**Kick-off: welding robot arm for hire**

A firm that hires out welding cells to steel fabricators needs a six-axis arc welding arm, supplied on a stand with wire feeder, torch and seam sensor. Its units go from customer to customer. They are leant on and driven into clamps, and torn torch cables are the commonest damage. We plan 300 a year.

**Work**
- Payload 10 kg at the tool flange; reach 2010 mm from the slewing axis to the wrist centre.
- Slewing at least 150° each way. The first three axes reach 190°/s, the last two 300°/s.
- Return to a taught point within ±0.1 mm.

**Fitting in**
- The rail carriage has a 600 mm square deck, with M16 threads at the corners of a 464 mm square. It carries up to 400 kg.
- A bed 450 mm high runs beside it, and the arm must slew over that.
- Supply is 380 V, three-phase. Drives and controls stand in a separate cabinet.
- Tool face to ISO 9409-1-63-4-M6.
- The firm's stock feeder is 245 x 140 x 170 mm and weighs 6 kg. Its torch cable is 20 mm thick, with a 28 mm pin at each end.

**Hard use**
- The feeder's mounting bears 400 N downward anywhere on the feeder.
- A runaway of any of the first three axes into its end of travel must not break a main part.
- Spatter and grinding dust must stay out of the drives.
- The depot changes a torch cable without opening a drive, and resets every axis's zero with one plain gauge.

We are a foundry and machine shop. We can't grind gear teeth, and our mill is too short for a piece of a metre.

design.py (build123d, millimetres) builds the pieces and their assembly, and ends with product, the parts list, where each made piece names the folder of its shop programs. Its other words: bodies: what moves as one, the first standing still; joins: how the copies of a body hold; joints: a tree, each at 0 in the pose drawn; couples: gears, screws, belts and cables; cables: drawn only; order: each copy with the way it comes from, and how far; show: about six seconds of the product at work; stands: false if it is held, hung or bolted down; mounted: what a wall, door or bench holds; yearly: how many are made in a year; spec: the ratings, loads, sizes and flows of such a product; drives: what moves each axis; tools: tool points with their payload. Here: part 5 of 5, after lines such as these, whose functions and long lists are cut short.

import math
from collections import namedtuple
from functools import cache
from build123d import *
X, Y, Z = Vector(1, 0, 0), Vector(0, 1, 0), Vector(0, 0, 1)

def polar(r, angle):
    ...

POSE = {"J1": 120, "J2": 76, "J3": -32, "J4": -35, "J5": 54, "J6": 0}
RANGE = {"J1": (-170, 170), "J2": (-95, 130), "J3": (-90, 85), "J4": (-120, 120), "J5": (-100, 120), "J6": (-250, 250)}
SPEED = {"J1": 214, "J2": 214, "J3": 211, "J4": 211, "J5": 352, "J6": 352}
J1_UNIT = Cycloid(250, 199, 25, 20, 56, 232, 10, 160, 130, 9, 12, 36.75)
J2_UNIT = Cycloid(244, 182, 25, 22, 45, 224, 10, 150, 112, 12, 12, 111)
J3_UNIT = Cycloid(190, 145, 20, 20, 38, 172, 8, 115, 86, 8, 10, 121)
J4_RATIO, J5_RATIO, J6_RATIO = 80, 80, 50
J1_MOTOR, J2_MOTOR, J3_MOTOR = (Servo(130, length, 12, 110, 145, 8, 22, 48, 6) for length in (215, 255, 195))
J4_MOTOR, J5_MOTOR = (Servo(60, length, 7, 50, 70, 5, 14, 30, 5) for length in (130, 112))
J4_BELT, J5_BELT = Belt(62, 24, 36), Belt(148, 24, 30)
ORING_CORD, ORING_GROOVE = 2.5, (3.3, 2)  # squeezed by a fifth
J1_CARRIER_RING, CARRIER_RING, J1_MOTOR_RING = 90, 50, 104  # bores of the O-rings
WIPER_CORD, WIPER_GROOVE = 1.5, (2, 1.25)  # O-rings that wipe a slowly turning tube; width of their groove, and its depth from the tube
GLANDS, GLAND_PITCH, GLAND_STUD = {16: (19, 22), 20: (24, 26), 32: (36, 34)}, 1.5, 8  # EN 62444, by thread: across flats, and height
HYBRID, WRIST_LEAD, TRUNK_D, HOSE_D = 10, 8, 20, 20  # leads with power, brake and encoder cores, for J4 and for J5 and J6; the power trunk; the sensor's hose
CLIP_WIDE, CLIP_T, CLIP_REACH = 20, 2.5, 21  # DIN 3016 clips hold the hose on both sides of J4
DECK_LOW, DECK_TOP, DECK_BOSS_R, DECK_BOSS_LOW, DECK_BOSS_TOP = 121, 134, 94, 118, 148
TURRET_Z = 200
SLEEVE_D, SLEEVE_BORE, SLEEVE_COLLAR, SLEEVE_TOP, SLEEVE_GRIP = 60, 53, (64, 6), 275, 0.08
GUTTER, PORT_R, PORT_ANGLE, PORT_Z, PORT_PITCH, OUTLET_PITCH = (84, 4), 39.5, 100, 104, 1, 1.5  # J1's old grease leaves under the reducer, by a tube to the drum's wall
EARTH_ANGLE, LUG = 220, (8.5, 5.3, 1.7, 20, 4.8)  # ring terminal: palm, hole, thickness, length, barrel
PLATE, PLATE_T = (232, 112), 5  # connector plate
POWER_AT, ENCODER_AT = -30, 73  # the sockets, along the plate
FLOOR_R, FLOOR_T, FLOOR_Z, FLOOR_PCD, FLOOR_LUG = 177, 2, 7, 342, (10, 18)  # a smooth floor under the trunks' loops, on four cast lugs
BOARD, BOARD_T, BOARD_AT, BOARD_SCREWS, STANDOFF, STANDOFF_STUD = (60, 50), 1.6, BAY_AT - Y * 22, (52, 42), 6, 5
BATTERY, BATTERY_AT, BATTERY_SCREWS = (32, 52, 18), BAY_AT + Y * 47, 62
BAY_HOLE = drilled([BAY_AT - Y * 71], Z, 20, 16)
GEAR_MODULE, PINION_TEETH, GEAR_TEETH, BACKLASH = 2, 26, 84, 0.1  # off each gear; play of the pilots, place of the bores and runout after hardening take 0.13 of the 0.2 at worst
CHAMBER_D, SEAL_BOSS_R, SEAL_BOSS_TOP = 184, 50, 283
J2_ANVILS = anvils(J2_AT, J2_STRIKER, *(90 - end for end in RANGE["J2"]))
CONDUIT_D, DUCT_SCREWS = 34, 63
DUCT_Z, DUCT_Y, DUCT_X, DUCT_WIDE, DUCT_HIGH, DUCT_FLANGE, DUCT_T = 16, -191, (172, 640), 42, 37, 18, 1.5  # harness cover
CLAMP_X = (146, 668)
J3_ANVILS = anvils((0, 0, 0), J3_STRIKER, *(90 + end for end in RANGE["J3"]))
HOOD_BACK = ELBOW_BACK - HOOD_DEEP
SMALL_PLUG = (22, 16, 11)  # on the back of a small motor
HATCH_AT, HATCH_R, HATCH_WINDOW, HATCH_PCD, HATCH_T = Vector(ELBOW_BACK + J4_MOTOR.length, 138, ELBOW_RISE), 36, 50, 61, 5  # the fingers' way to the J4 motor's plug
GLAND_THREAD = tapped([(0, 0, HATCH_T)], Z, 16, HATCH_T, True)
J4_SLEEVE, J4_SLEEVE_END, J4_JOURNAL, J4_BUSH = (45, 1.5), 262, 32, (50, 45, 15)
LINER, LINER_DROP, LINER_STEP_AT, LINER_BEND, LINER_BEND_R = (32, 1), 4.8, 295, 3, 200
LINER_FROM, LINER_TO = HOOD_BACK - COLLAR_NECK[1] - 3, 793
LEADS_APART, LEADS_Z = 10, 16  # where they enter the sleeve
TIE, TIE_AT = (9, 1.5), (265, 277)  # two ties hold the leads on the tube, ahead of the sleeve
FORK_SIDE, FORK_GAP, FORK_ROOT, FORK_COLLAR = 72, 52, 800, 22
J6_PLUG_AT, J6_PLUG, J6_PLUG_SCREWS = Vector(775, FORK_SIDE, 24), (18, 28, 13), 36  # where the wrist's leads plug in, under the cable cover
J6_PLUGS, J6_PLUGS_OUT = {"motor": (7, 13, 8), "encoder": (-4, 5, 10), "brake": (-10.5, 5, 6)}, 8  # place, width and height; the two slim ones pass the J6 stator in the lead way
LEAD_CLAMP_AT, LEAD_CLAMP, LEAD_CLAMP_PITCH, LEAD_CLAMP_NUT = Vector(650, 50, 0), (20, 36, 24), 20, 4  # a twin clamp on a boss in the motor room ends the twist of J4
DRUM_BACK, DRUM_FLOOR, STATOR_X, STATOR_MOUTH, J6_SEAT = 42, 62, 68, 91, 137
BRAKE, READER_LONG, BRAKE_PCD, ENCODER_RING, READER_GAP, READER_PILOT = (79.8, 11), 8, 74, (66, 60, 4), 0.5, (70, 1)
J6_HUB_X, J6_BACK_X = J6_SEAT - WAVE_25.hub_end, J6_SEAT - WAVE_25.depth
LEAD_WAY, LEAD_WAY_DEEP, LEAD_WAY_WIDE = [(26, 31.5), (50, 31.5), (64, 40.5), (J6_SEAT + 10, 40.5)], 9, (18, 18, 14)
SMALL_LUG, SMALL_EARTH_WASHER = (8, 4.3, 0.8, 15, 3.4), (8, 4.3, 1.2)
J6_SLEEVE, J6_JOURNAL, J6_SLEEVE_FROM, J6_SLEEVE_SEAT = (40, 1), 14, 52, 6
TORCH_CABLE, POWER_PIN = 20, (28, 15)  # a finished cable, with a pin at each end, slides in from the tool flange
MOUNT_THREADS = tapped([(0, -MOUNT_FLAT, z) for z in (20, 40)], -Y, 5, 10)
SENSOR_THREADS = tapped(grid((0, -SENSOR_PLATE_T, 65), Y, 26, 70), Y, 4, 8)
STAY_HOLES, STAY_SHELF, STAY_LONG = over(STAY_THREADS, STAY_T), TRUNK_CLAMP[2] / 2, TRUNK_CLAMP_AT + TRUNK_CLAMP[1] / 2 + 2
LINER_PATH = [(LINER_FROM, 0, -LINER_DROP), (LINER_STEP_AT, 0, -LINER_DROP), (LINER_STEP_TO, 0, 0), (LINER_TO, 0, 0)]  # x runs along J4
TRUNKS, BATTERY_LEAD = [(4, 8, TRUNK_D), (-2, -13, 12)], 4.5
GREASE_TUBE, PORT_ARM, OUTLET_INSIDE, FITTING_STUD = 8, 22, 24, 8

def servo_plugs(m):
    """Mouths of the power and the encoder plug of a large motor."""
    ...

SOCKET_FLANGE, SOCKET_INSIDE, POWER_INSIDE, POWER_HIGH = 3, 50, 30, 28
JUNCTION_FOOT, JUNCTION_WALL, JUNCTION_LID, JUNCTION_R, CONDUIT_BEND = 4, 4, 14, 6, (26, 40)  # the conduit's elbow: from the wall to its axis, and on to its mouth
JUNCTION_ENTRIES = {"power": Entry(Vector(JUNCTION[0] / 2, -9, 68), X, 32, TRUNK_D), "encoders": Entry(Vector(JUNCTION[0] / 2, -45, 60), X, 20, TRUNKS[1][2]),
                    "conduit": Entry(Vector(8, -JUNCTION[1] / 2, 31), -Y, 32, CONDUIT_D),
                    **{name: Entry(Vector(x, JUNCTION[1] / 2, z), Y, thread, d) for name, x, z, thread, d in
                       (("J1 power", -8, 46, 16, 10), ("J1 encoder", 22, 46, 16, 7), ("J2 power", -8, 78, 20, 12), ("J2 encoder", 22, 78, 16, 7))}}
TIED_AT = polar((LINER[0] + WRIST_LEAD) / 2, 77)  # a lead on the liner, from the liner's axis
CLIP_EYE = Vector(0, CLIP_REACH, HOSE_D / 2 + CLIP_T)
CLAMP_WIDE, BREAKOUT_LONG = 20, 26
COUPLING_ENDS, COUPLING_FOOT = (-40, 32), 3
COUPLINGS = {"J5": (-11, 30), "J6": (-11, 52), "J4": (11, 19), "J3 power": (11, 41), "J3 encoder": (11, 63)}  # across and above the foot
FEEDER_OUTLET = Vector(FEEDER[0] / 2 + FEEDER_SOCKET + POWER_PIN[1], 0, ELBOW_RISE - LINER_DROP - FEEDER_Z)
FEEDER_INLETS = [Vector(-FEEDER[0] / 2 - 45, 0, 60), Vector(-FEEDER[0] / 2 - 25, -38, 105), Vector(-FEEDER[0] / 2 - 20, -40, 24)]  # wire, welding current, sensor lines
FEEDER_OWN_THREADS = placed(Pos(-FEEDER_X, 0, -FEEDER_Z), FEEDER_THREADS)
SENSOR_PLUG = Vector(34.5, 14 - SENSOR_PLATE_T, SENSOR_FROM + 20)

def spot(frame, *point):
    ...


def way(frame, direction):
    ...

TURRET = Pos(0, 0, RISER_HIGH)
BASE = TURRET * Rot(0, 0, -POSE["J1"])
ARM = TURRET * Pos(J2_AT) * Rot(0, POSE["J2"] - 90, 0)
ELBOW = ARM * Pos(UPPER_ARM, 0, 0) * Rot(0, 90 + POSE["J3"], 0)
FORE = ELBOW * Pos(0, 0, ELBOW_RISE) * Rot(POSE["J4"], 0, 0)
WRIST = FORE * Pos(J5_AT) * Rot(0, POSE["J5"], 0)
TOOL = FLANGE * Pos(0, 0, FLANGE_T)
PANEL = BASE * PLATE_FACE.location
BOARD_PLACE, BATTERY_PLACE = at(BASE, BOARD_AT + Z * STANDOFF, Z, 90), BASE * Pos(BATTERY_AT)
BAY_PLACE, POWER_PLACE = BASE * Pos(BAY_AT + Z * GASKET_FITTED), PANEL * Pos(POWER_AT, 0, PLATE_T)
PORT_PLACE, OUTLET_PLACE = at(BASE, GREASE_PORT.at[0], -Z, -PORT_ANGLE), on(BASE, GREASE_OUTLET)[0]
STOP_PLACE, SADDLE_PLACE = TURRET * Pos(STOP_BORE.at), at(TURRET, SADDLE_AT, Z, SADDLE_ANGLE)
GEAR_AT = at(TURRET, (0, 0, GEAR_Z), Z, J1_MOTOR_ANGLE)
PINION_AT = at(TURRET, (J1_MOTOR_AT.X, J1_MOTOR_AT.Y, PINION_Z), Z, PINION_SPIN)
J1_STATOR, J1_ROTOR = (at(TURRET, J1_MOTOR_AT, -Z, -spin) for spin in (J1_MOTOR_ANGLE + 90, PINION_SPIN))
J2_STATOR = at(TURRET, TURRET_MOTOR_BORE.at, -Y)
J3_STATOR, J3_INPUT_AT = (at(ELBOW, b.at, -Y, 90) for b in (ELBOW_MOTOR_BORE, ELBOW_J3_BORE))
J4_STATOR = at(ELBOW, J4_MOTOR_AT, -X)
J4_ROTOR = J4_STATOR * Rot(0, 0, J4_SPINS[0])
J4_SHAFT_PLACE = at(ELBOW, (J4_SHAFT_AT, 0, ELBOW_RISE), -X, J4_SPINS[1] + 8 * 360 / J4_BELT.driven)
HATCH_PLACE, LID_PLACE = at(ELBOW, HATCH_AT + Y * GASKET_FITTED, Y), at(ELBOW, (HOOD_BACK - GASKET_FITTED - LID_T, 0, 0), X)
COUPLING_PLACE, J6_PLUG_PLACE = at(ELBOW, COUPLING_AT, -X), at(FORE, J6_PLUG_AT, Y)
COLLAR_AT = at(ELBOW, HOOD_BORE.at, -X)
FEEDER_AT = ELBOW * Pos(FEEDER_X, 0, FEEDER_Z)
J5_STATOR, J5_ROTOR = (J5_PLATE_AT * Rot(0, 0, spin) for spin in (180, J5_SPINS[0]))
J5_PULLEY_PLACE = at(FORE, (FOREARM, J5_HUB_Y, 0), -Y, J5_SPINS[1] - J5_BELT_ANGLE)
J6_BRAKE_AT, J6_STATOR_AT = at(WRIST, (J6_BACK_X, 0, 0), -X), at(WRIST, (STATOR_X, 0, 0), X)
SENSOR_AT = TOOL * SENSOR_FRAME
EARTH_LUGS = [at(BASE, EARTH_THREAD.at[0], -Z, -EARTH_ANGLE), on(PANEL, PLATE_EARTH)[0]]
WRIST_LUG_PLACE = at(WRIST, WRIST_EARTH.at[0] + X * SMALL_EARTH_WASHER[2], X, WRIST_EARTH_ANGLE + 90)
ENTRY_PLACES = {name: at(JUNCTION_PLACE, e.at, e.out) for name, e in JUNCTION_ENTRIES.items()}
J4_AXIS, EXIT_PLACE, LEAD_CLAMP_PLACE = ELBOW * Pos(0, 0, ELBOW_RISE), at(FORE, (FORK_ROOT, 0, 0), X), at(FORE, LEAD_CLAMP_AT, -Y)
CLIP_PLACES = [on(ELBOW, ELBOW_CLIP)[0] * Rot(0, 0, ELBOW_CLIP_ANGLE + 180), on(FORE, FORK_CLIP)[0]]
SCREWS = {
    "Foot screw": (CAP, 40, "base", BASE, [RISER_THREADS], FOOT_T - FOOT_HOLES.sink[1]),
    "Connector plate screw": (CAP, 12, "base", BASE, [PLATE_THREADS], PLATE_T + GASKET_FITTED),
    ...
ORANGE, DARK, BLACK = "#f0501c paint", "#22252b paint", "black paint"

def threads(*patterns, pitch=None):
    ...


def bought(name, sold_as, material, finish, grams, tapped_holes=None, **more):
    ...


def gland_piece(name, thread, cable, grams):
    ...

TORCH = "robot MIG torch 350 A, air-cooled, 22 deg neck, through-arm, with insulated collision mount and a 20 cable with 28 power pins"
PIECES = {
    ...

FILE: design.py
    **bought("Lead tie", "cable tie 9 x 200, heat-stabilised", "PA6", "black plastic", 3, flexible=True),
    **bought("Hose clip", "rubber-lined clip DIN 3016, 20 x 20, for M6", "steel with rubber", "zinc steel", 22),
    **bought("Collar grommet", "slit push-in grommet for a 50 hole, tube 32 and two cables 8, flame-retardant", "silicone", "black rubber", 15),
    **bought("Wrist earth lug", "bare ring terminal 1 mm2, M4", "copper, tinned", "tin", 0.7), **bought("Wrist earth washer", "serrated lock washer 4.3 x 8, DIN 6798 A", "spring steel", "zinc steel", 0.3),
    **bought("Conduit saddle", "two-hole saddle 34, stainless", "stainless steel 304", "stainless steel", 30),
    **bought("Harness breakout", "conduit end 34 with five-way sealing insert, earth terminal and saddle", "stainless steel 304", "stainless steel", 55),
    **gland_piece("Cable gland", 16, 10, 7), **gland_piece("Encoder gland", 16, 7, 7), **gland_piece("Large gland", 20, 12, 11), **gland_piece("Trunk gland", 32, TRUNK_D, 28),
    **bought("Lead coupling", "five keyed circular couplings M17, 630 V 20 A, IP67, with bend boots, on a bracket", "zinc and plastic", BLACK, 330),
    **bought("J6 plug", "keyed connector block, 630 V 5 A, with three latching plugs: motor and earth 13 x 8, encoder 10 x 5, brake 6 x 5", "plastic", "black plastic", 18),
    **bought("Insulator", "insulating shoulder bush 20 x 10, shank 8.6 x 7, for M6", "phenolic laminate", "brown plastic", 4),
    **bought("Insulating washer", "insulating washer 20 x 6.6 x 3", "phenolic laminate", "brown plastic", 1.2),
    **bought("Wire feeder", "robot wire feeder, four rolls, 24 V 80 W, with gas valve", "steel and plastic", "#26292e paint", 6000, threads(FEEDER_OWN_THREADS)),
    **bought("Torch mount", TORCH, "aluminium", "aluminium", 650, threads(MOUNT_THREADS)), **bought("Torch neck", TORCH, "copper in an insulating jacket", "black plastic", 750),
    **bought("Torch nozzle", TORCH, "copper", "copper", 130), **bought("Seam sensor", "laser seam sensor 96 x 62 x 140, 24 V 10 W", "aluminium", "#1c232c paint", 950, threads(SENSOR_THREADS)),
    "J1 carrier O-ring": {"bought": f"ORING {J1_CARRIER_RING}x{ORING_CORD}"}, "Carrier O-ring": {"bought": f"ORING {CARRIER_RING}x{ORING_CORD}"}, "J1 motor O-ring": {"bought": f"ORING {J1_MOTOR_RING}x{ORING_CORD}"},
    "J2 washer": {"bought": f"ISO7089 M{J2_UNIT.nose_screw}"}, "J3 washer": {"bought": f"ISO7089 M{J3_UNIT.nose_screw}"},
    "Foot dowel": {"bought": "ISO2338 12x24"}, "J1 dowel": {"bought": "ISO2338 8x16"}, "Arm dowel": {"bought": "ISO2338 8x16"},
    "Neck dowel": {"bought": "ISO2338 6x16"}, "Torch dowel": {"bought": "ISO2338 6x12"},
    "Cover dowel": {"bought": "ISO2338 5x16"}, "Sleeve pin": {"bought": "ISO2338 4x16"},
    "Liner O-ring": {"bought": f"ORING {LINER[0]}x{WIPER_CORD}"}, "J6 sleeve O-ring": {"bought": f"ORING {J6_SLEEVE[0]}x{WIPER_CORD}"},
    **{name: {"bought": f"{standard} M{patterns[0].d}x{long}", "finish": "black steel"} for name, (standard, long, _, _, patterns, _) in SCREWS.items()},
}


def copies(*names):
    """Copies by name: all of a screw, the only one of another piece, or the one that is numbered."""
    count = lambda name: sum(len(holes.at) for holes in SCREWS[name][4]) if name in SCREWS else 1
    return [copy for name in names for copy in ([name] if name not in PIECES else [f"{name}-{k + 1}" for k in range(count(name))])]


def numbered(name, *numbers):
    return [f"{name}-{k}" for k in numbers]


J2_WASHERS, J3_WASHERS = (numbered(f"{joint} washer", *range(1, unit.nose_screws + 1)) for joint, unit in (("J2", J2_UNIT), ("J3", J3_UNIT)))
JUNCTION_GLANDS = ["Trunk gland", *numbered("Large gland", 1, 2), *numbered("Encoder gland", 1, 2), "Cable gland-2"]


def stator(joint):
    return [f"{joint} motor {part}" for part in ("housing", "stator", "brake", "encoder")]


MEMBERS = {
    "base": ["Base"],
    "turret": ["Turret", "J1 reducer case", "J1 O-ring", "J1 lip seal", "Stop pin", "Stop sleeve", *numbered("Buffer", 1, 2), *numbered("Grease plug", 1, 2, 3), *stator("J1"),
               "J1 motor O-ring", "Junction box", "Junction lid", *JUNCTION_GLANDS, "Conduit elbow", "Trunk grommet", "Conduit saddle-2", "J2 reducer case", "J2 O-ring", "Input lip seal-1", *stator("J2")],
    "upper arm": ["Upper arm", "J2 reducer carrier", "J2 reducer discs", "J3 reducer carrier", "J3 reducer discs", *numbered("Arm dowel", 1, 2), "Shoulder cap", "Elbow cap",
                  *numbered("Carrier O-ring", 1, 2), *J2_WASHERS, *J3_WASHERS, "Harness cover", "Conduit saddle-1", "Harness breakout", *numbered("Grease plug", 4, 5)],
    "elbow": ["Elbow housing", "J3 reducer case", "J3 O-ring", "Input lip seal-2", *numbered("Buffer", 3, 4), "Grease plug-6", *stator("J3"), "J4 reducer housing", "J4 bearing outer ring", *stator("J4"),
              "J4 motor plate", "J4 belt", "Cable gland", "Elbow gasket", "Elbow cover", "Sleeve collar", "J4 sleeve", "Feeder bracket", *numbered("Insulator", 1, 2, 3, 4),
              *numbered("Insulating washer", 1, 2, 3, 4), "Wire feeder", "Hatch gasket", "Plug hatch", "Lid gasket", "Belt lid", "Lead coupling",
              *numbered("Cover dowel", 1, 2), "Sleeve pin", "Torch liner", "Collar grommet", *numbered("Lead tie", 1, 2), "Hose clip-1"],
    "forearm": ["Fork", "J4 reducer output", "J4 hub", *numbered("Neck dowel", 1, 2), "Neck", "J5 reducer housing", *stator("J5"), "J5 motor plate", "J5 belt", *numbered("Side gasket", 1, 2),
                "Belt cover", "Cable cover", "Trunnion", "J5 bearing inner ring", "J4 bush", "Torch grommet", "J6 plug", "Liner bush", "Liner O-ring", "Lead clamp", "Hose clip-2"],
    "wrist": ["Wrist body", "J5 reducer output", "J5 bearing outer ring", "J6 brake", "J6 encoder reader", "J6 motor stator", "J6 motor windings", "J6 reducer housing", "J6 bush", "Ear cap",
              "J6 sleeve O-ring", "Wrist earth washer", "Wrist earth lug"],
    "flange": ["Tool flange", "J6 reducer output", "J6 sleeve", "Torch dowel", "Torch mount", "Torch neck", "Torch nozzle", "Sensor bracket", "Seam sensor"],
    "J1 input": ["Centre gear", "J1 reducer input"],
    "J1 rotor": ["J1 motor rotor", "Large key-1", "J1 pinion", "End washer"],
    "J2 rotor": ["J2 motor rotor", "Large key-2", "J2 reducer input", "Sealing ring-1"],
    "J3 rotor": ["J3 motor rotor", "Large key-3", "J3 reducer input", "Sealing ring-2"],
    "J4 input": ["J4 shaft", "J4 reducer input", "J4 bearing inner ring"],
    "J4 rotor": ["J4 motor rotor", "Small key-1", "J4 motor pulley"],
    "J5 input": ["J5 pulley", "J5 reducer input"],
    "J5 rotor": ["J5 motor rotor", "Small key-2", "J5 motor pulley"],
    "J6 rotor": ["J6 shaft", "J6 reducer input", "J6 motor rotor", "J6 encoder ring", "J6 brake disc"],
}


def hinge(name, parent, child, frame, axis):
    joint = {"name": name, "type": "hinge", "on": parent, "moves": child, "at": spot(frame, 0, 0, 0), "axis": way(frame, axis)}
    return {**joint, "range": [end - POSE[name] for end in RANGE[name]]} if name in RANGE else joint


def couple(follows, drive, follower, driver, **how):
    return {"follows": follows, "drive": drive, "between": copies(follower, driver), **how}


def drive(joint, rated, peak):
    return {"joint": joint, "by": copies(f"{joint} motor stator", f"{joint} motor rotor"), "rated": rated, "peak": peak, "speed": SPEED[joint], "brake": True}


def wave_drive(joint, motor, belt, drag, ratio, rated, peak):
    """What is left of the motor's torque, and of three times that, after the belt and the sealed unit's no-load drag; no more than the unit's own ratings."""
    step = 0.97 * belt.driven / belt.driver if belt else 1
    return drive(joint, *(min(int((k * motor * step - drag) * ratio * 0.85), most) for k, most in ((1, rated), (3, peak))))


def put(frame, direction, travel, *names):
    return {"put": copies(*names), "from": way(frame, direction), "travel": travel}


def first(*names):
    return {"put": copies(*names)}


def fasten(*names):
    """Each set of screws goes in along its own holes."""
    steps = []
    for name in names:
        _, long, _, frame, patterns, _ = SCREWS[name]
        left = copies(name)
        for holes in patterns:
            steps.append(put(frame, holes.out, long + 2, *left[:len(holes.at)]))
            left = left[len(holes.at):]
    return steps


def fasten_beside(name, rise):
    """Screws round a neck come in from the side, and then go down their holes."""
    _, _, _, frame, (holes,), _ = SCREWS[name]
    middle = sum(holes.at, Vector()) / len(holes.at)
    return [{"put": [copy], "path": [way(frame, holes.out * rise), way(frame, (p - middle).normalized() * 60)]} for copy, p in zip(copies(name), holes.at)]


def buffers(frame, faces, number):
    return [put(frame, face.z_dir, 15, f"Buffer-{k}") for k, face in enumerate(faces, number)]


def group(name, *steps):
    return {"group": name, "steps": list(steps)}


def motor(joint):
    return first(*stator(joint), f"{joint} motor rotor")


def cycloid_parts(joint):
    return first(*(f"{joint} reducer {part}" for part in ("case", "carrier", "discs", "input")))


def wave_parts(joint):
    return [f"{joint} reducer {part}" for part in ("housing", "output", "input")]


def small_motor(joint, rotor, key):
    return group(f"{joint} motor", motor(joint), put(rotor, X, 10, key), put(rotor, Z, 35, f"{joint} motor pulley"), *fasten(f"{joint} motor set screw"),
                 put(rotor, Z, 40, f"{joint} motor plate"), *fasten(f"{joint} motor screw"))


ORDER = [
    first("Riser foot"), put(BASE, Z, 30, "Riser column"), put(BASE, Z, 30, "Riser top"), put(BASE, Z, 30, *numbered("Foot dowel", 1, 2)),
    group("J1 reducer", cycloid_parts("J1"), put(BASE, -Z, 20, "J1 dowel"), put(BASE, Z, 30, "Centre gear"), *fasten("Centre gear screw"), put(BASE, Z, 70, "J1 O-ring")),
    group("base", first("Base"), put(BASE, Z, 60, "J1 carrier O-ring"), put(BASE, -Z, 130, "Earth lug-1"), put(BASE, -Z, 130, "Earth washer-1"), *fasten("Earth screw"),
          put(BASE, -Z, 130, "Grease elbow"), put(OUTLET_PLACE, Z, 30, "Grease outlet")),
    group("waist", first("Turret"), put(BASE, -Z, 90, "J1 lip seal"), put(BASE, -Z, 70, "@J1 reducer"), *fasten("J1 case screw"),
          put(BASE, -Z, 80, "@base"), *fasten("J1 carrier screw"), put(BASE, -Z, 300, "J1 sleeve"), put(BASE, -Z, 130, "Sleeve guard"), put(BASE, -Z, 15, "Base floor"), *fasten("Floor screw")),
    put(BASE, Z, 40, "@waist"), *fasten("Foot screw"),
    group("stop pin", first("Stop pin"), put(TURRET, -Z, 45, "Stop sleeve")), put(TURRET, Z, 130, "@stop pin"), *fasten("Stop set screw"), put(TURRET, Z, 15, "Trunk grommet"),
    put(BASE, Z, 15, "Battery grommet", *numbered("Standoff", 1, 2, 3, 4)), put(BASE, Z, 20, "Battery board"), *fasten("Board screw"), put(BASE, Z, 20, "Encoder battery"), *fasten("Battery screw"),
    put(BASE, Z, 25, "Battery gasket"), put(BASE, Z, 30, "Battery cover"), *fasten("Battery cover screw"),
    group("panel", first("Connector plate"), put(PANEL, Z, 55, "Power socket", "Encoder socket"), *fasten("Socket screw", "Power socket screw"),
          put(PANEL, -Z, 40, "Earth lug-2"), put(PANEL, -Z, 40, "Earth washer-2"), *fasten("Plate earth screw"),
          put(PANEL, -Z, 40, "Trunk bracket"), *fasten("Trunk bracket screw"), put(PANEL, -Y, 50, "Trunk clamp"), *fasten("Trunk clamp screw")),
    put(PANEL, Z, 20, "Plate gasket"), put(PANEL, Z, 115, "@panel"), *fasten("Connector plate screw"),
    put(TURRET, Z, 15, *numbered("Grease plug", 1, 2)), put(TURRET, Z, 110, "Junction box", "Junction lid"), *fasten("Junction box screw"),
    put(TURRET, X, 12, *JUNCTION_GLANDS[:2]), put(TURRET, Y, 12, *JUNCTION_GLANDS[2:]), put(TURRET, -Y, 12, "Conduit elbow"), put(TURRET, Z, 20, "Conduit saddle-2"), *fasten("Saddle screw"),
    group("J1 motor", motor("J1"), put(J1_ROTOR, X, 10, "Large key-1"), put(J1_ROTOR, Z, 50, "J1 pinion"), put(J1_ROTOR, Z, 10, "End washer"), *fasten("Pinion screw")),
    put(TURRET, Z, 15, "J1 motor O-ring"), put(TURRET, Z, 80, "@J1 motor"), *fasten("J1 motor screw"),
    put(TURRET, Y, 25, "Input lip seal-1"), put(TURRET, Y, 15, "Grease plug-3"),
    group("J2 reducer", cycloid_parts("J2"), put(TURRET, Y, 100, "J2 O-ring")), put(TURRET, -Y, 100, "@J2 reducer"), *fasten("J2 case screw"),
    group("J2 motor", motor("J2"), put(J2_STATOR, X, 10, "Large key-2")), put(TURRET, Y, 60, "@J2 motor"), *fasten("J2 motor screw"),
    put(J2_STATOR, Z, 130, "Sealing ring-1"), put(J2_STATOR, Z, 130, "J2 input screw"), *buffers(TURRET, J2_ANVILS, 1), *fasten("J2 buffer screw"),
    group("upper arm", first("Upper arm"), put(ARM, Y, 15, *numbered("Carrier O-ring", 1, 2)), put(ARM, -Y, 70, *numbered("Grease plug", 4, 5))),
    put(ARM, -Y, 20, "Arm dowel-1"), put(ARM, -Y, 40, "@upper arm"), put(ARM, -Y, 65, *J2_WASHERS), *fasten("J2 carrier screw"),
    group("J3 reducer", cycloid_parts("J3"), put(ELBOW, Y, 100, "J3 O-ring"), put(ELBOW, -Y, 20, "Arm dowel-2")),
    group("J3 motor", motor("J3"), put(J3_STATOR, X, 10, "Large key-3")),
    group("J4 reducer", first(*wave_parts("J4")), put(ELBOW, -X, 20, "J4 shaft"), *fasten("J4 shaft screw")),
    small_motor("J4", J4_ROTOR, "Small key-1"),
    group("J4 sleeve", first("Sleeve collar"), put(ELBOW, X, 25, "J4 sleeve"), put(COLLAR_AT, X, 20, "Sleeve pin")),
    group("elbow", first("Elbow housing"), put(ELBOW, Y, 25, "Input lip seal-2"), put(ELBOW, -Z, 15, "Grease plug-6"),
          put(ELBOW, -Y, 100, "@J3 reducer"), *fasten("J3 case screw"), put(ELBOW, Y, 60, "@J3 motor"), *fasten("J3 motor screw"),
          put(J3_STATOR, Z, 130, "Sealing ring-2"), put(J3_STATOR, Z, 130, "J3 input screw"), *buffers(ELBOW, J3_ANVILS, 3), *fasten("J3 buffer screw"),
          put(ELBOW, X, 220, "@J4 reducer"), *fasten("J4 case screw"), put(ELBOW, -X, 40, "J4 bearing outer ring", "J4 bearing inner ring"),
          put(ELBOW, -X, 150, "@J4 motor"), {"put": copies("J4 belt"), "in_place": "wound"}, *fasten("J4 plate screw"),
          put(ELBOW, Y, 15, "Hatch gasket"), put(ELBOW, Y, 15, "Plug hatch"), *fasten("Hatch screw"), put(ELBOW, Y, 15, "Cable gland"),
          put(ELBOW, -X, 15, *numbered("Cover dowel", 1, 2)), put(ELBOW, -X, 40, "Elbow gasket"), put(ELBOW, -X, 40, "Elbow cover"), *fasten("Elbow cover screw"), put(ELBOW, -X, 290, "@J4 sleeve"), *fasten("Collar screw"),
          put(ELBOW, -X, 15, "Lid gasket"), put(ELBOW, -X, 15, "Belt lid"), *fasten("Belt lid screw")),
    put(ELBOW, Y, 40, "@elbow"), put(ARM, -Y, 65, *J3_WASHERS), *fasten("J3 carrier screw"), put(ARM, -Y, 30, "Shoulder cap", "Elbow cap"), *fasten("Cap screw"),
    group("J4 hub", first("J4 hub"), put(FORE, X, 35, "J4 bush")), put(FORE, X, 60, "@J4 hub"), *fasten("J4 hub screw"), put(FORE, X, 20, "Neck dowel-1"),
    put(ELBOW, X, 320, "Torch liner"), put(ELBOW, -X, 20, "Collar grommet"), {"put": numbered("Lead tie", 1, 2), "in_place": "tied"}, put(FORE, X, 550, "Neck"), *fasten_beside("Neck screw", 30),
    group("J6 drive", first(*wave_parts("J6")), put(WRIST, -X, 20, "J6 shaft"), *fasten("J6 shaft screw"), put(WRIST, -X, 40, "J6 encoder ring"), put(WRIST, -X, 45, "J6 encoder reader"),
          put(WRIST, -X, 35, "J6 brake", "J6 brake disc"), *fasten("J6 brake screw"), put(WRIST, -X, 20, "J6 motor rotor")),
    group("tool flange", first("Tool flange"), put(WRIST, -X, 20, "J6 sleeve")),
    group("J6 bush", first("J6 bush"), put(WRIST, X, 10, "J6 sleeve O-ring")),
    # The leads of encoder and brake are fed past the stator, plugs first, and are drawn on as the drive goes in
    group("wrist", first("Wrist body"), put(WRIST, X, 105, "@J6 bush"), put(WRIST, X, 90, "Wrist earth washer"), put(WRIST, X, 90, "Wrist earth lug"), put(WRIST, X, 100, "Wrist earth screw"),
          put(WRIST, X, 80, "J6 motor stator", "J6 motor windings"), put(WRIST, X, 90, "@J6 drive"), *fasten("J6 case screw"), put(WRIST, X, 120, "@tool flange"), *fasten("Tool flange screw")),
    small_motor("J5", J5_ROTOR, "Small key-2"),
    group("liner bush", first("Liner bush"), put(FORE, -X, 15, "Liner O-ring")),
    group("fork", first("Fork"), put(FORE, X, 15, "Torch grommet"), put(FORE, -X, 260, "@liner bush"),
          {"put": copies("Lead clamp"), "path": [way(FORE, -Y * 2), way(FORE, Vector(60, 0, 45)), way(FORE, Y * 60)]}, *fasten("Lead clamp screw"),
          put(WRIST, X, 130, "@wrist"), put(FORE, -Y, 50, *wave_parts("J5")), *fasten("J5 case screw", "J5 output screw"),
          put(FORE, Y, 55, "Ear cap"), put(FORE, Y, 45, "J5 bearing outer ring", "J5 bearing inner ring"), put(FORE, Y, 45, "Trunnion"), *fasten("Trunnion screw"),
          put(FORE, Y, 20, "J6 plug"), *fasten("J6 plug screw"),
          put(FORE, -Y, 20, "J5 pulley"), *fasten("J5 pulley screw"), put(FORE, -Y, 135, "@J5 motor"), {"put": copies("J5 belt"), "in_place": "wound"}, *fasten("J5 plate screw"),
          put(FORE, -Y, 40, "Side gasket-1"), put(FORE, -Y, 40, "Belt cover"), *fasten("Belt cover screw"),
          put(FORE, Y, 20, "Side gasket-2"), put(FORE, Y, 20, "Cable cover"), *fasten("Cable cover screw"), put(FORE, -X, 20, "Neck dowel-2")),
    put(FORE, X, 260, "@fork"), *fasten_beside("Fork screw", 30),
    put(ARM, -Y, 45, "Harness cover", "Conduit saddle-1", "Harness breakout"), *fasten("Harness screw"),
    put(ELBOW, -X, 30, "Feeder bracket"), *fasten("Feeder bracket screw"), put(ELBOW, -X, 20, "Lead coupling"), *fasten("Coupling screw"),
    put(ELBOW, Z, 20, *numbered("Insulator", 1, 2, 3, 4)), put(ELBOW, Z, 40, "Wire feeder"),
    put(ELBOW, -Z, 10, *numbered("Insulating washer", 1, 2, 3, 4)), *fasten("Feeder screw"),
    group("torch", first("Torch mount", "Torch neck", "Torch nozzle"), put(TOOL, -Z, 15, "Torch dowel")), put(TOOL, Z, 25, "@torch"), *fasten_beside("Torch screw", 70),
    group("sensor", first("Seam sensor"), put(SENSOR_AT, Y, 15, "Sensor bracket"), *fasten("Sensor screw")), put(TOOL, -Y, 20, "@sensor"), *fasten("Sensor bracket screw"),
    *(put(place, Z, 30, f"Hose clip-{k}") for k, place in enumerate(CLIP_PLACES, 1)), *fasten("Elbow clip screw", "Fork clip screw"),
]

LINKS = {"base": BASE, "turret": TURRET, "upper arm": ARM, "elbow": ELBOW, "forearm": FORE, "wrist": WRIST, "flange": TOOL}


def via(link, point, direction=None, frame=None):
    """A station of a cable, in the link's own frame or in that of one of its pieces."""
    frame = frame or LINKS[link]
    return link, Vector(spot(frame, point)), direction and Vector(way(frame, Vector(direction)))


def cable(d, *stations, finish="black rubber"):
    """Where no direction is given, it runs fair from the station before to the one after."""
    points = [p for _, p, _ in stations]
    fair = lambda k: (points[k] - points[k - 1]).normalized() / (points[k] - points[k - 1]).length + (points[k + 1] - points[k]).normalized() / (points[k + 1] - points[k]).length
    return {"d": d, "finish": finish, "through": [[link, list(p), [round(v, 4) for v in (heading or fair(k)).normalized()]] for k, (link, p, heading) in enumerate(stations)]}


def gland(name, sense=1):
    return via("turret", (0, 0, GLANDS[JUNCTION_ENTRIES[name].thread][1]), Z * sense, ENTRY_PLACES[name])


def plug(link, frame, m, kind):
    return via(link, servo_plugs(m)[kind], -Y, frame)


POWER, ENCODER = 0, 1
CONDUIT_Y = DUCT_Y - CONDUIT_D / 2
BOARD_IN, BOARD_OUT = Vector(22, 12, BOARD_T), Vector(-22, 0, BOARD_T)
COIL_R, COIL_X, COIL_TURN, COIL_STATIONS = 28, (330, 575), 450, 9  # the wrist's leads wind round the liner; with J4 at zero they turn so far from the ties to the clamp


def power_socket(x, y, sense=1):
    return via("base", (x, y, -POWER_INSIDE), -Z * sense, POWER_PLACE)


def encoder_socket(x, sense=1):
    return via("base", (ENCODER_AT + x, 0, PLATE_T - SOCKET_INSIDE), -Z * sense, PANEL)


def earth_lug(k):
    return via("base", (LUG[3] - LUG[0] / 2, 0, LUG[4] / 2), -X, EARTH_LUGS[k])


def j1_bore(trunk):
    """Up the J1 sleeve, where the two trunks wind round each other, and through the turret's grommet."""
    x, y, _ = TRUNKS[trunk]
    low, high = DECK_BOSS_LOW - SLEEVE_COLLAR[1], SLEEVE_TOP
    return [via("base", (x, y, low), Z), *(via("turret", Vector(x, y, low + (high - low) * t).rotate(Axis.Z, POSE["J1"] * (t - 1))) for t in (0.3, 0.7)), via("turret", (x, y, high), Z), via("turret", (x, y, SEAL_BOSS_TOP), Z)]


def breakout(angle):
    p = polar(9, angle)
    return via("upper arm", (CLAMP_X[1] + BREAKOUT_LONG, CONDUIT_Y + p.X, DUCT_Z + p.Y), X)


def coupling(name, end):
    return via("elbow", (COUPLING_ENDS[end], *COUPLINGS[name]), X, COUPLING_PLACE)

def j4_bore(side, tunnel):
    """A lead of the wrist, on that side: through the collar's grommet and the sleeve, under the ties, round the liner, by that point of the fork's tunnel, and through its clamp."""
    entry, tied, turn = Vector(0, side * LEADS_APART / 2, LEADS_Z), Vector(0, side * TIED_AT.X, TIED_AT.Y - LINER_DROP), COIL_TURN - POSE["J4"]
    shares = [(0.06 + 0.88 * k / (COIL_STATIONS - 1), k / (COIL_STATIONS - 1)) for k in range(COIL_STATIONS)]
    coil = [Plane.YZ.offset(COIL_X[0] + (COIL_X[1] - COIL_X[0]) * t).from_local_coords(polar(COIL_R, 90 - turn * share - side * 17)) for share, t in shares]
    return [*(via("elbow", entry + X * x, X, J4_AXIS) for x in (LINER_FROM, HOOD_BACK)), *(via("elbow", tied + X * x, X, J4_AXIS) for x in (J4_SLEEVE_END, TIE_AT[1] + TIE[0])),
            *(via("elbow" if k < COIL_STATIONS / 2 else "forearm", p, None, J4_AXIS) for k, p in enumerate(coil)), via("forearm", tunnel),
            *(via("forearm", (s * LEAD_CLAMP[0] / 2, -side * LEAD_CLAMP_PITCH / 2, LEAD_CLAMP[2] / 2), X, LEAD_CLAMP_PLACE) for s in (-1, 1))]


def j6_plug(name, across=0):
    return via("forearm", (J6_PLUG[0] / 2 + J6_PLUGS_OUT, J6_PLUGS[name][0] + across, J6_PLUG[2] / 2), X, J6_PLUG_PLACE)


def clip(link, k, sense):
    return [via(link, CLIP_EYE + X * s * sense * CLIP_WIDE / 2, X * sense, CLIP_PLACES[k]) for s in (-1, 1)]


# Supply: the cabinet takes 3 x 380 V, 8 kVA, and holds isolator, fuses, six drives, the 24 V 6 A supply and the two-channel stop circuit,
# which takes the torque off all drives and drops all brakes. Its cables end at the two sockets.
#   Power socket -> power trunk (20) -> junction box: U, V, W and a 24 V brake pair for each axis, and earth (4 mm2).
#     The phases of J1 and J2 are on 40 A poles, those of J3 to J6 on 16 A poles, and the brakes on 10 A poles.
#     Earth: an own wire (4) each to the base and to the connector plate; the junction box earths the turret, the breakout the upper arm,
#     and each motor's lead the link that carries it: J1 to J5 by the motor's case, J6 by a wire (2) from its plug to the wrist's earth screw.
#     The junction box has 32 power and 36 signal terminals, and glands M32 (power trunk, conduit), M20 (encoder trunk, J2) and M16.
#     J1 drive 5 A, 15 A peak, brake 0.9 A: lead (10), 1.5 mm2          J2 drive 8 A, 24 A peak, brake 0.9 A: lead (12), 2.5 mm2
#     J3 drive 4 A, 12 A peak, brake 0.9 A: conduit, coupling, lead (10), 1.5 mm2
#     J4 drive 1.2 A, 3.6 A peak, brake 0.3 A: conduit, coupling, hybrid lead (10), 0.5 mm2, to the plug under the hatch
#     J5 drive 0.7 A, 2 A peak, brake 0.3 A: conduit, coupling, hybrid lead (8), 0.34 mm2
#     J6 drive 1.2 A, 3.6 A peak, brake 0.2 A: conduit, coupling, hybrid lead (8), 0.34 mm2, to the J6 plug; from there motor (5) and brake (3) each have a lead and a plug
#   Encoder socket -> encoder trunk (12) -> junction box: 5 V 0.15 A, RS-485 and battery for each encoder,
#     by the leads (7) of J1, J2 and J3, the screened cores of the hybrid leads, and a lead (5) from the J6 plug.
#   Battery, 3.6 V 5.2 Ah -> battery board (0.5 A fuse, diode, 1 F, a resistor an axis) -> encoder socket: 0.1 mA an encoder while the cabinet is off.
#   The welding source feeds the feeder (24 V 3.5 A, gas, wire, 350 A) at its rear; from there the torch cable (20) carries current, gas, wire
#     and the collision switch to the torch, and the hose (20) carries 24 V 0.4 A, Ethernet and purge air to the seam sensor.
# Slack, all in torsion cable for 360 deg a metre:
#   J1: the trunks twist over 0.6 m or more, in the sleeve and in their loops on the base's floor, between their glands and their clamps on the connector plate;
#     these loops and those of the battery's lead and the earth wire let the plate come out 150.
#   J2: the conduit is free over 500 between its two saddles, and bows outside the arm's plane.
#   J3: the five leads hang free outside the arm's face, 400 long or more, from the breakout to the coupling, which are 305 apart at most.
#   J4: the leads of J5 and J6 wind 1 1/4 times round the liner between the ties and their clamp; the coil closes and opens, and the torch cable stays inside the liner.
#     The sensor's hose hangs free between its two clips, 900 long; pulled tight round the neck at J4 = -120 it would need 800.
#   J5: the leads of J6 lie loose in waves under the cable cover and in the trunnion, 330 long or more. The hose's second loop, from the fork's clip to the sensor, serves J5 and J6.
#   J6: the torch cable is held only by its two pins, and twists over its whole 1.2 m; it slides in the liner and bows in the fork as J5 bends.
# Behind the elbow's clip the hose and the leads are tied to the feeder's bracket with straps, which aren't drawn
CABLES = [
    # In the base: the two trunks, the battery's leads, the two earth wires and the grease tube
    cable(TRUNK_D, power_socket(0, 0), via("base", (POWER_AT, 0, -STAY_LONG), -Z, PANEL), via("base", (-95, -57, 51)), via("base", (-21, -109, 22)),
          *(via("base", Vector(62, -50, FLOOR_Z + TRUNK_D / 2 + 0.5) + polar(64, a), polar(1, a + 90)) for a in (-90, -45, 0)), via("base", (96, 9, 21)), via("base", (54, 23, 33)), via("base", (33, 22, 47)),
          *j1_bore(POWER), via("turret", (-14, 9, 327), Z - X), gland("power", -1)),
    cable(TRUNKS[ENCODER][2], encoder_socket(-4), via("base", (-153, 80, 52)), via("base", (-49, 136, 31)), via("base", (2, 99, 18)), via("base", (-3, 34, 27)), via("base", (-13, -2, 65)), *j1_bore(ENCODER), gland("encoders", -1)),
    *(cable(1.5, via("base", (y - 12, -BATTERY[1] / 2 + 1, 11), -Y, BATTERY_PLACE), via("base", BOARD_IN + Vector(8, -y, 13), -X, BOARD_PLACE), via("base", BOARD_IN - Y * y, -Z, BOARD_PLACE), finish=colour)
      for y, colour in ((-1, "red plastic"), (1, "black plastic"))),
    cable(BATTERY_LEAD, via("base", BOARD_OUT + Z * 5, Z, BOARD_PLACE), via("base", BOARD_OUT + Vector(-13.5, 0, 18.5), -X, BOARD_PLACE), via("base", BAY_HOLE.at[0] + Z * 12.6, -Z), via("base", BAY_HOLE.at[0] - Z * 14, -Z),
          via("base", (-203, -66, 94)), via("base", (-130, -20, 104)), via("base", (-108, 60, 92)), via("base", (-160, 92, 76)), encoder_socket(10, -1), finish="grey plastic"),
    cable(4, power_socket(-48, 0), via("base", (-189, -91, 72)), via("base", (-109, -111, 67)), via("base", (-46, -139, 82)), via("base", (-71, -144, 112)), via("base", (-104, -100, 114)), earth_lug(0), finish="green plastic"),
    cable(4, power_socket(48, 0), via("base", (-222, 28, 76)), via("base", (-246, 39, 96)), earth_lug(1), finish="green plastic"),
    cable(GREASE_TUBE, via("base", (PORT_ARM, 0, DECK_BOSS_LOW - PORT_Z), X, PORT_PLACE), via("base", (0, 0, -OUTLET_INSIDE), Z, OUTLET_PLACE), finish="white plastic"),
    # On the turret, and up the arm
    cable(10, gland("J1 power"), via("turret", (-150, 205, 336)), via("turret", (-132, 271, 389)), plug("turret", J1_STATOR, J1_MOTOR, POWER)),
    cable(7, gland("J1 encoder"), via("turret", (-125, 181, 353)), via("turret", (-117, 236, 443)), plug("turret", J1_STATOR, J1_MOTOR, ENCODER)),
    cable(12, gland("J2 power"), via("turret", (-160, 190, 415)), via("turret", (-125, 160, 520)), via("turret", (0, 130, 589)), via("turret", (135, 165, 590)), plug("turret", J2_STATOR, J2_MOTOR, POWER)),
    cable(7, gland("J2 encoder"), via("turret", (-132, 165, 405)), via("turret", (-120, 145, 490)), via("turret", (-20, 150, 551)), via("turret", (135, 232, 556)), plug("turret", J2_STATOR, J2_MOTOR, ENCODER)),
    cable(CONDUIT_D, via("turret", (CONDUIT_BEND[1], 0, CONDUIT_BEND[0]), X, ENTRY_PLACES["conduit"]), *(via("turret", (x, 0, CONDUIT_D / 2), X, SADDLE_PLACE) for x in (-2, CLAMP_WIDE / 2)), via("turret", (89, -264, 284), (0.8, -0.58, -0.18)), via("upper arm", (26, -274, -35), (0.3, 0.6, 0.75)),
          via("upper arm", (CLAMP_X[0] - CLAMP_WIDE / 2, CONDUIT_Y, DUCT_Z), X), via("upper arm", (CLAMP_X[1], CONDUIT_Y, DUCT_Z), X)),
    # Across J3
    cable(HYBRID, breakout(270), via("upper arm", (764, -214, -36)), via("upper arm", (770, -230, -130)), via("upper arm", (700, -245, -150)), via("upper arm", (672, -258, -40)), via("upper arm", (730, -270, 90)), via("upper arm", (850, -255, 140)), coupling("J3 power", 0)),
    cable(7, breakout(198), via("upper arm", (770, -226, -40)), via("upper arm", (770, -242, -130)), via("upper arm", (700, -257, -150)), via("upper arm", (672, -270, -40)), via("upper arm", (730, -282, 96)), via("upper arm", (850, -255, 165)), coupling("J3 encoder", 0)),
    cable(HYBRID, breakout(342), via("upper arm", (781, -237, 19)), via("upper arm", (900, -317, 90)), coupling("J4", 0)),
    cable(WRIST_LEAD, breakout(54), via("upper arm", (781, -246, 39)), via("upper arm", (899, -317, 110)), coupling("J5", 0)),
    cable(WRIST_LEAD, breakout(126), via("upper arm", (776, -259, 45)), via("upper arm", (889, -321, 129)), coupling("J6", 0)),
    # From the coupling to the motors
    cable(HYBRID, coupling("J3 power", 1), via("elbow", (-67, -39, 137)), via("elbow", (-65, 60, 118)), via("elbow", (-113, 122, 87)), via("elbow", (-131, 150, 35)), plug("elbow", J3_STATOR, J3_MOTOR, POWER)),
    cable(7, coupling("J3 encoder", 1), via("elbow", (-84, -40, 136)), via("elbow", (-82, 60, 124)), via("elbow", (-112, 146, 90)), via("elbow", (-124, 192, 34)), plug("elbow", J3_STATOR, J3_MOTOR, ENCODER)),
    cable(HYBRID, coupling("J4", 1), via("elbow", (-48, -40, 140)), via("elbow", (-46, 70, 136)), via("elbow", (-9, 160, 150)), via("elbow", (100, 213, 172)),
          via("elbow", (0, 0, HATCH_T + GLANDS[GLAND_THREAD.d][1]), -Z, HATCH_PLACE), via("elbow", (0, 0, HATCH_T - GLAND_STUD), -Z, HATCH_PLACE), via("elbow", (SMALL_PLUG[0] / 2, 0, -J4_MOTOR.length - SMALL_PLUG[2] / 2), -X, J4_STATOR)),
    cable(WRIST_LEAD, coupling("J5", 1), via("elbow", (-76, -35, 186)), *j4_bore(-1, (609, 26, 9)),
          via("forearm", (684, 42, 19)), via("forearm", (0, SMALL_PLUG[1] / 2, -J5_MOTOR.length - SMALL_PLUG[2] / 2), -Y, J5_STATOR)),
    cable(WRIST_LEAD, coupling("J6", 1), via("elbow", (-77, -19, 197)), *j4_bore(1, (604, 25, -2)),
          via("forearm", (699, 57, 21)), via("forearm", (704, 64, 25)), via("forearm", (-J6_PLUG[0] / 2, 0, J6_PLUG[2] / 2), X, J6_PLUG_PLACE)),
    # Across J5: motor, earth, encoder and brake of J6
    cable(5, j6_plug("motor", -2), via("forearm", (855, 68, -26)), via("forearm", (922, 68, 34)), via("forearm", (977, 80, 5)), via("forearm", (997, 54, -3)),
          via("wrist", (*LEAD_WAY[0], -3), X), via("wrist", (48, 32, -3)), via("wrist", (STATOR_X - 2, 38.5, -3), polar(1, 15))),
    cable(2, j6_plug("motor", 4), via("forearm", (855, 68, -33)), via("forearm", (922, 68, 26)), via("forearm", (975, 80, -2)), via("forearm", (995, 54, -8)),
          via("wrist", (*LEAD_WAY[0], -7.5), X), via("wrist", (44, 32.5, -7)), via("wrist", (52.5, 36, -6), X), via("wrist", (SMALL_LUG[3] - SMALL_LUG[0] / 2, 0, SMALL_LUG[4] / 2), -X, WRIST_LUG_PLACE), finish="green plastic"),
    cable(5, j6_plug("encoder"), via("forearm", (852, 80, -17)), via("forearm", (919, 77, 42)), via("forearm", (979, 80, 12)), via("forearm", (1002, 58, 4)),
          via("wrist", (*LEAD_WAY[0], 2.5), X), via("wrist", (44, 32, 3)), via("wrist", (STATOR_X + 4, 42.5, 1), X), via("wrist", (J6_BACK_X - READER_LONG / 2, 41, 1), X)),
    cable(3, j6_plug("brake"), via("forearm", (852, 80, -9)), via("forearm", (919, 77, 50)), via("forearm", (982, 80, 18)), via("forearm", (1004, 58, 9)),
          via("wrist", (*LEAD_WAY[0], 7), X), via("wrist", (48, 32, 7)), via("wrist", (STATOR_X + 1, 41, 5.2), X), via("wrist", (J6_BACK_X - READER_LONG - BRAKE[1] / 2, 40, 5.2), X)),
    # Torch cable and sensor hose
    cable(TORCH_CABLE, via("elbow", FEEDER_OUTLET, X, FEEDER_AT), *(via("elbow", p, X, J4_AXIS) for p in LINER_PATH[1:3]), via("forearm", (FORK_ROOT - 50, 0, -4), X), via("forearm", (FORK_ROOT, 0, 1)),
          via("forearm", (936, 0, 33), X), via("wrist", (DRUM_BACK, 0, 0), X), via("flange", (0, 0, -POWER_PIN[1]), Z)),
    cable(HOSE_D, via("elbow", FEEDER_INLETS[2], -X, FEEDER_AT), *(via("elbow", Vector(-358, -110, z) + polar(70, a), polar(1, a + 90) - Z * 0.13) for a, z in ((135, 135), (180, 127), (225, 119), (270, 112))),
          via("elbow", (-120, -128, 104)),
          via("elbow", (40, -110, 108)), *clip("elbow", 0, -1), via("elbow", (255, -78, 226)), via("elbow", (325, -6, 266)), via("forearm", (410, 32, 82)), via("forearm", (494, 94, 4)),
          via("forearm", (580, 116, -36)), via("forearm", (668, 130, 0)), via("forearm", (735, 125, 66)), *clip("forearm", 1, 1), via("forearm", (1029, 46, 134)), via("flange", (30, 180, -170)),
          via("flange", (30, 196, -40)), via("flange", (35, 125, 62)), via("flange", SENSOR_PLUG, -Y, SENSOR_AT)),
]

product = {
    "name": "Six-axis arc welding arm, 2010 mm reach, 10 kg",
    "yearly": 300,
    "pieces": PIECES,
    "bodies": {body: copies(*names, *(name for name, row in SCREWS.items() if row[2] == body)) for body, names in MEMBERS.items()},
    "joins": [copies(a, b) + [how] for a, b, how in [
        ("Riser foot", "Riser column", "weld"), ("Riser top", "Riser column", "weld"),  # MAG fillets
        ("J1 sleeve", "Base", "press"), ("J4 bush", "J4 hub", "press"), ("J6 bush", "Wrist body", "press"), ("Stop sleeve", "Stop pin", "glue"),
        ("Torch grommet", "Fork", "press"), ("Trunk grommet", "Turret", "press"), ("Battery grommet", "Base", "press"), ("Sleeve guard", "J1 sleeve", "press"), ("Ear cap", "Wrist body", "press"),
        ("Foot dowel-1", "Riser top", "press"), ("Foot dowel-2", "Riser top", "press"), ("J1 dowel", "J1 reducer carrier", "press"),
        ("Arm dowel-1", "J2 reducer carrier", "press"), ("Arm dowel-2", "J3 reducer carrier", "press"),
        ("Neck dowel-1", "J4 hub", "press"), ("Neck dowel-2", "Fork", "press"), ("Torch dowel", "Torch mount", "press"),
        ("Cover dowel-1", "Elbow housing", "press"), ("Cover dowel-2", "Elbow housing", "press"), ("Sleeve pin", "Sleeve collar", "press"), ("Liner bush", "Torch grommet", "press"),
        ("Collar grommet", "Sleeve collar", "press"), ("Torch liner", "Collar grommet", "press"), ("Lead tie-1", "Torch liner", "tie"), ("Lead tie-2", "Torch liner", "tie"),
        ("J1 lip seal", "Turret", "press"), ("Input lip seal-1", "Turret", "press"), ("Input lip seal-2", "Elbow housing", "press"),
        ("J6 motor stator", "Wrist body", "glue"), ("J6 motor rotor", "J6 shaft", "glue"), ("J6 encoder ring", "J6 shaft", "glue"),  # bonded, as frameless sets are
        ("J6 sleeve", "Tool flange", "glue"), ("J4 bearing inner ring", "J4 shaft", "glue")]],  # retaining compound
    "joints": [
        hinge("J1", "base", "turret", TURRET * Pos(0, 0, TURRET_Z), Z), hinge("J2", "turret", "upper arm", ARM, Y), hinge("J3", "upper arm", "elbow", ELBOW, Y),
        hinge("J4", "elbow", "forearm", FORE, X), hinge("J5", "forearm", "wrist", WRIST, Y), hinge("J6", "wrist", "flange", TOOL, Z),
        hinge("J1 input", "turret", "J1 input", GEAR_AT, Z), hinge("J1 rotor", "turret", "J1 rotor", PINION_AT, Z),
        hinge("J2 rotor", "turret", "J2 rotor", J2_STATOR, -Z), hinge("J3 rotor", "elbow", "J3 rotor", J3_STATOR, -Z),
        hinge("J4 input", "elbow", "J4 input", J4_SHAFT_PLACE, -Z), hinge("J4 rotor", "elbow", "J4 rotor", J4_STATOR, -Z),
        hinge("J5 input", "forearm", "J5 input", J5_PULLEY_PLACE, -Z), hinge("J5 rotor", "forearm", "J5 rotor", J5_STATOR, -Z),
        hinge("J6 rotor", "wrist", "J6 rotor", J6_STATOR_AT, Z)],
    "couples": [
        couple("J1 input", "J1", "J1 reducer input", "J1 reducer carrier", ratio=-J1_UNIT.ratio, unit=True),
        couple("J1 rotor", "J1 input", "J1 pinion", "Centre gear", ratio=-GEAR_TEETH / PINION_TEETH),
        couple("J2 rotor", "J2", "J2 reducer input", "J2 reducer carrier", ratio=J2_UNIT.ratio, unit=True),
        couple("J3 rotor", "J3", "J3 reducer input", "J3 reducer carrier", ratio=-J3_UNIT.ratio, unit=True),
        couple("J4 input", "J4", "J4 reducer input", "J4 reducer output", ratio=-J4_RATIO, unit=True),
        couple("J4 rotor", "J4 input", "J4 motor pulley", "J4 shaft", belt="J4 belt-1"),
        couple("J5 input", "J5", "J5 reducer input", "J5 reducer output", ratio=-J5_RATIO, unit=True),
        couple("J5 rotor", "J5 input", "J5 motor pulley", "J5 pulley", belt="J5 belt-1"),
        couple("J6 rotor", "J6", "J6 reducer input", "J6 reducer output", ratio=-J6_RATIO, unit=True)],
    # J1 to J3: motor torque x ratio x 0.82, and no more than the reducer's own rating
    "drives": [drive("J1", 620, 1860), drive("J2", 1078, 2695), drive("J3", 412, 1029),
               wave_drive("J4", 1.27, J4_BELT, 1.17, J4_RATIO, 206, 519), wave_drive("J5", 0.64, J5_BELT, 0.33, J5_RATIO, 34, 74), wave_drive("J6", 1.1, None, 0.56, J6_RATIO, 25, 49)],
    "tools": [{"on": "Tool flange-1", "at": spot(TOOL, 0, 0, 0), "payload_kg": 10}],
    "cables": CABLES,
    "order": ORDER,
    "show": [{"move": {"J2": -40, "J3": 25, "J5": -10}, "seconds": 1},
             {"move": {"J1": -50, "J4": 70, "J6": 130}, "seconds": 1.2},
             {"move": {"J2": -14, "J3": 24, "J4": 35, "J5": -18, "J6": -125}, "seconds": 1.2},
             {"move": {"J1": -15, "J2": -6, "J3": 10, "J5": -8, "J6": -60}, "seconds": 2, "steady": True},
             {"move": {"J1": 0, "J2": 0, "J3": 0, "J4": 0, "J5": 0, "J6": 0}, "seconds": 1}],
    "stands": False,
    # The riser is bolted to the cell's rail carriage, which is left out
    "mounted": ["Riser foot-1"],
    "spec": {"grams": 230000 + 13000 + 78000, "volts": 380, "loads": [{"on": "Tool flange-1", "newtons": 98, "way": [0, 0, -1]}, {"on": "Wire feeder-1", "newtons": 400, "way": [0, 0, -1]}]},
}
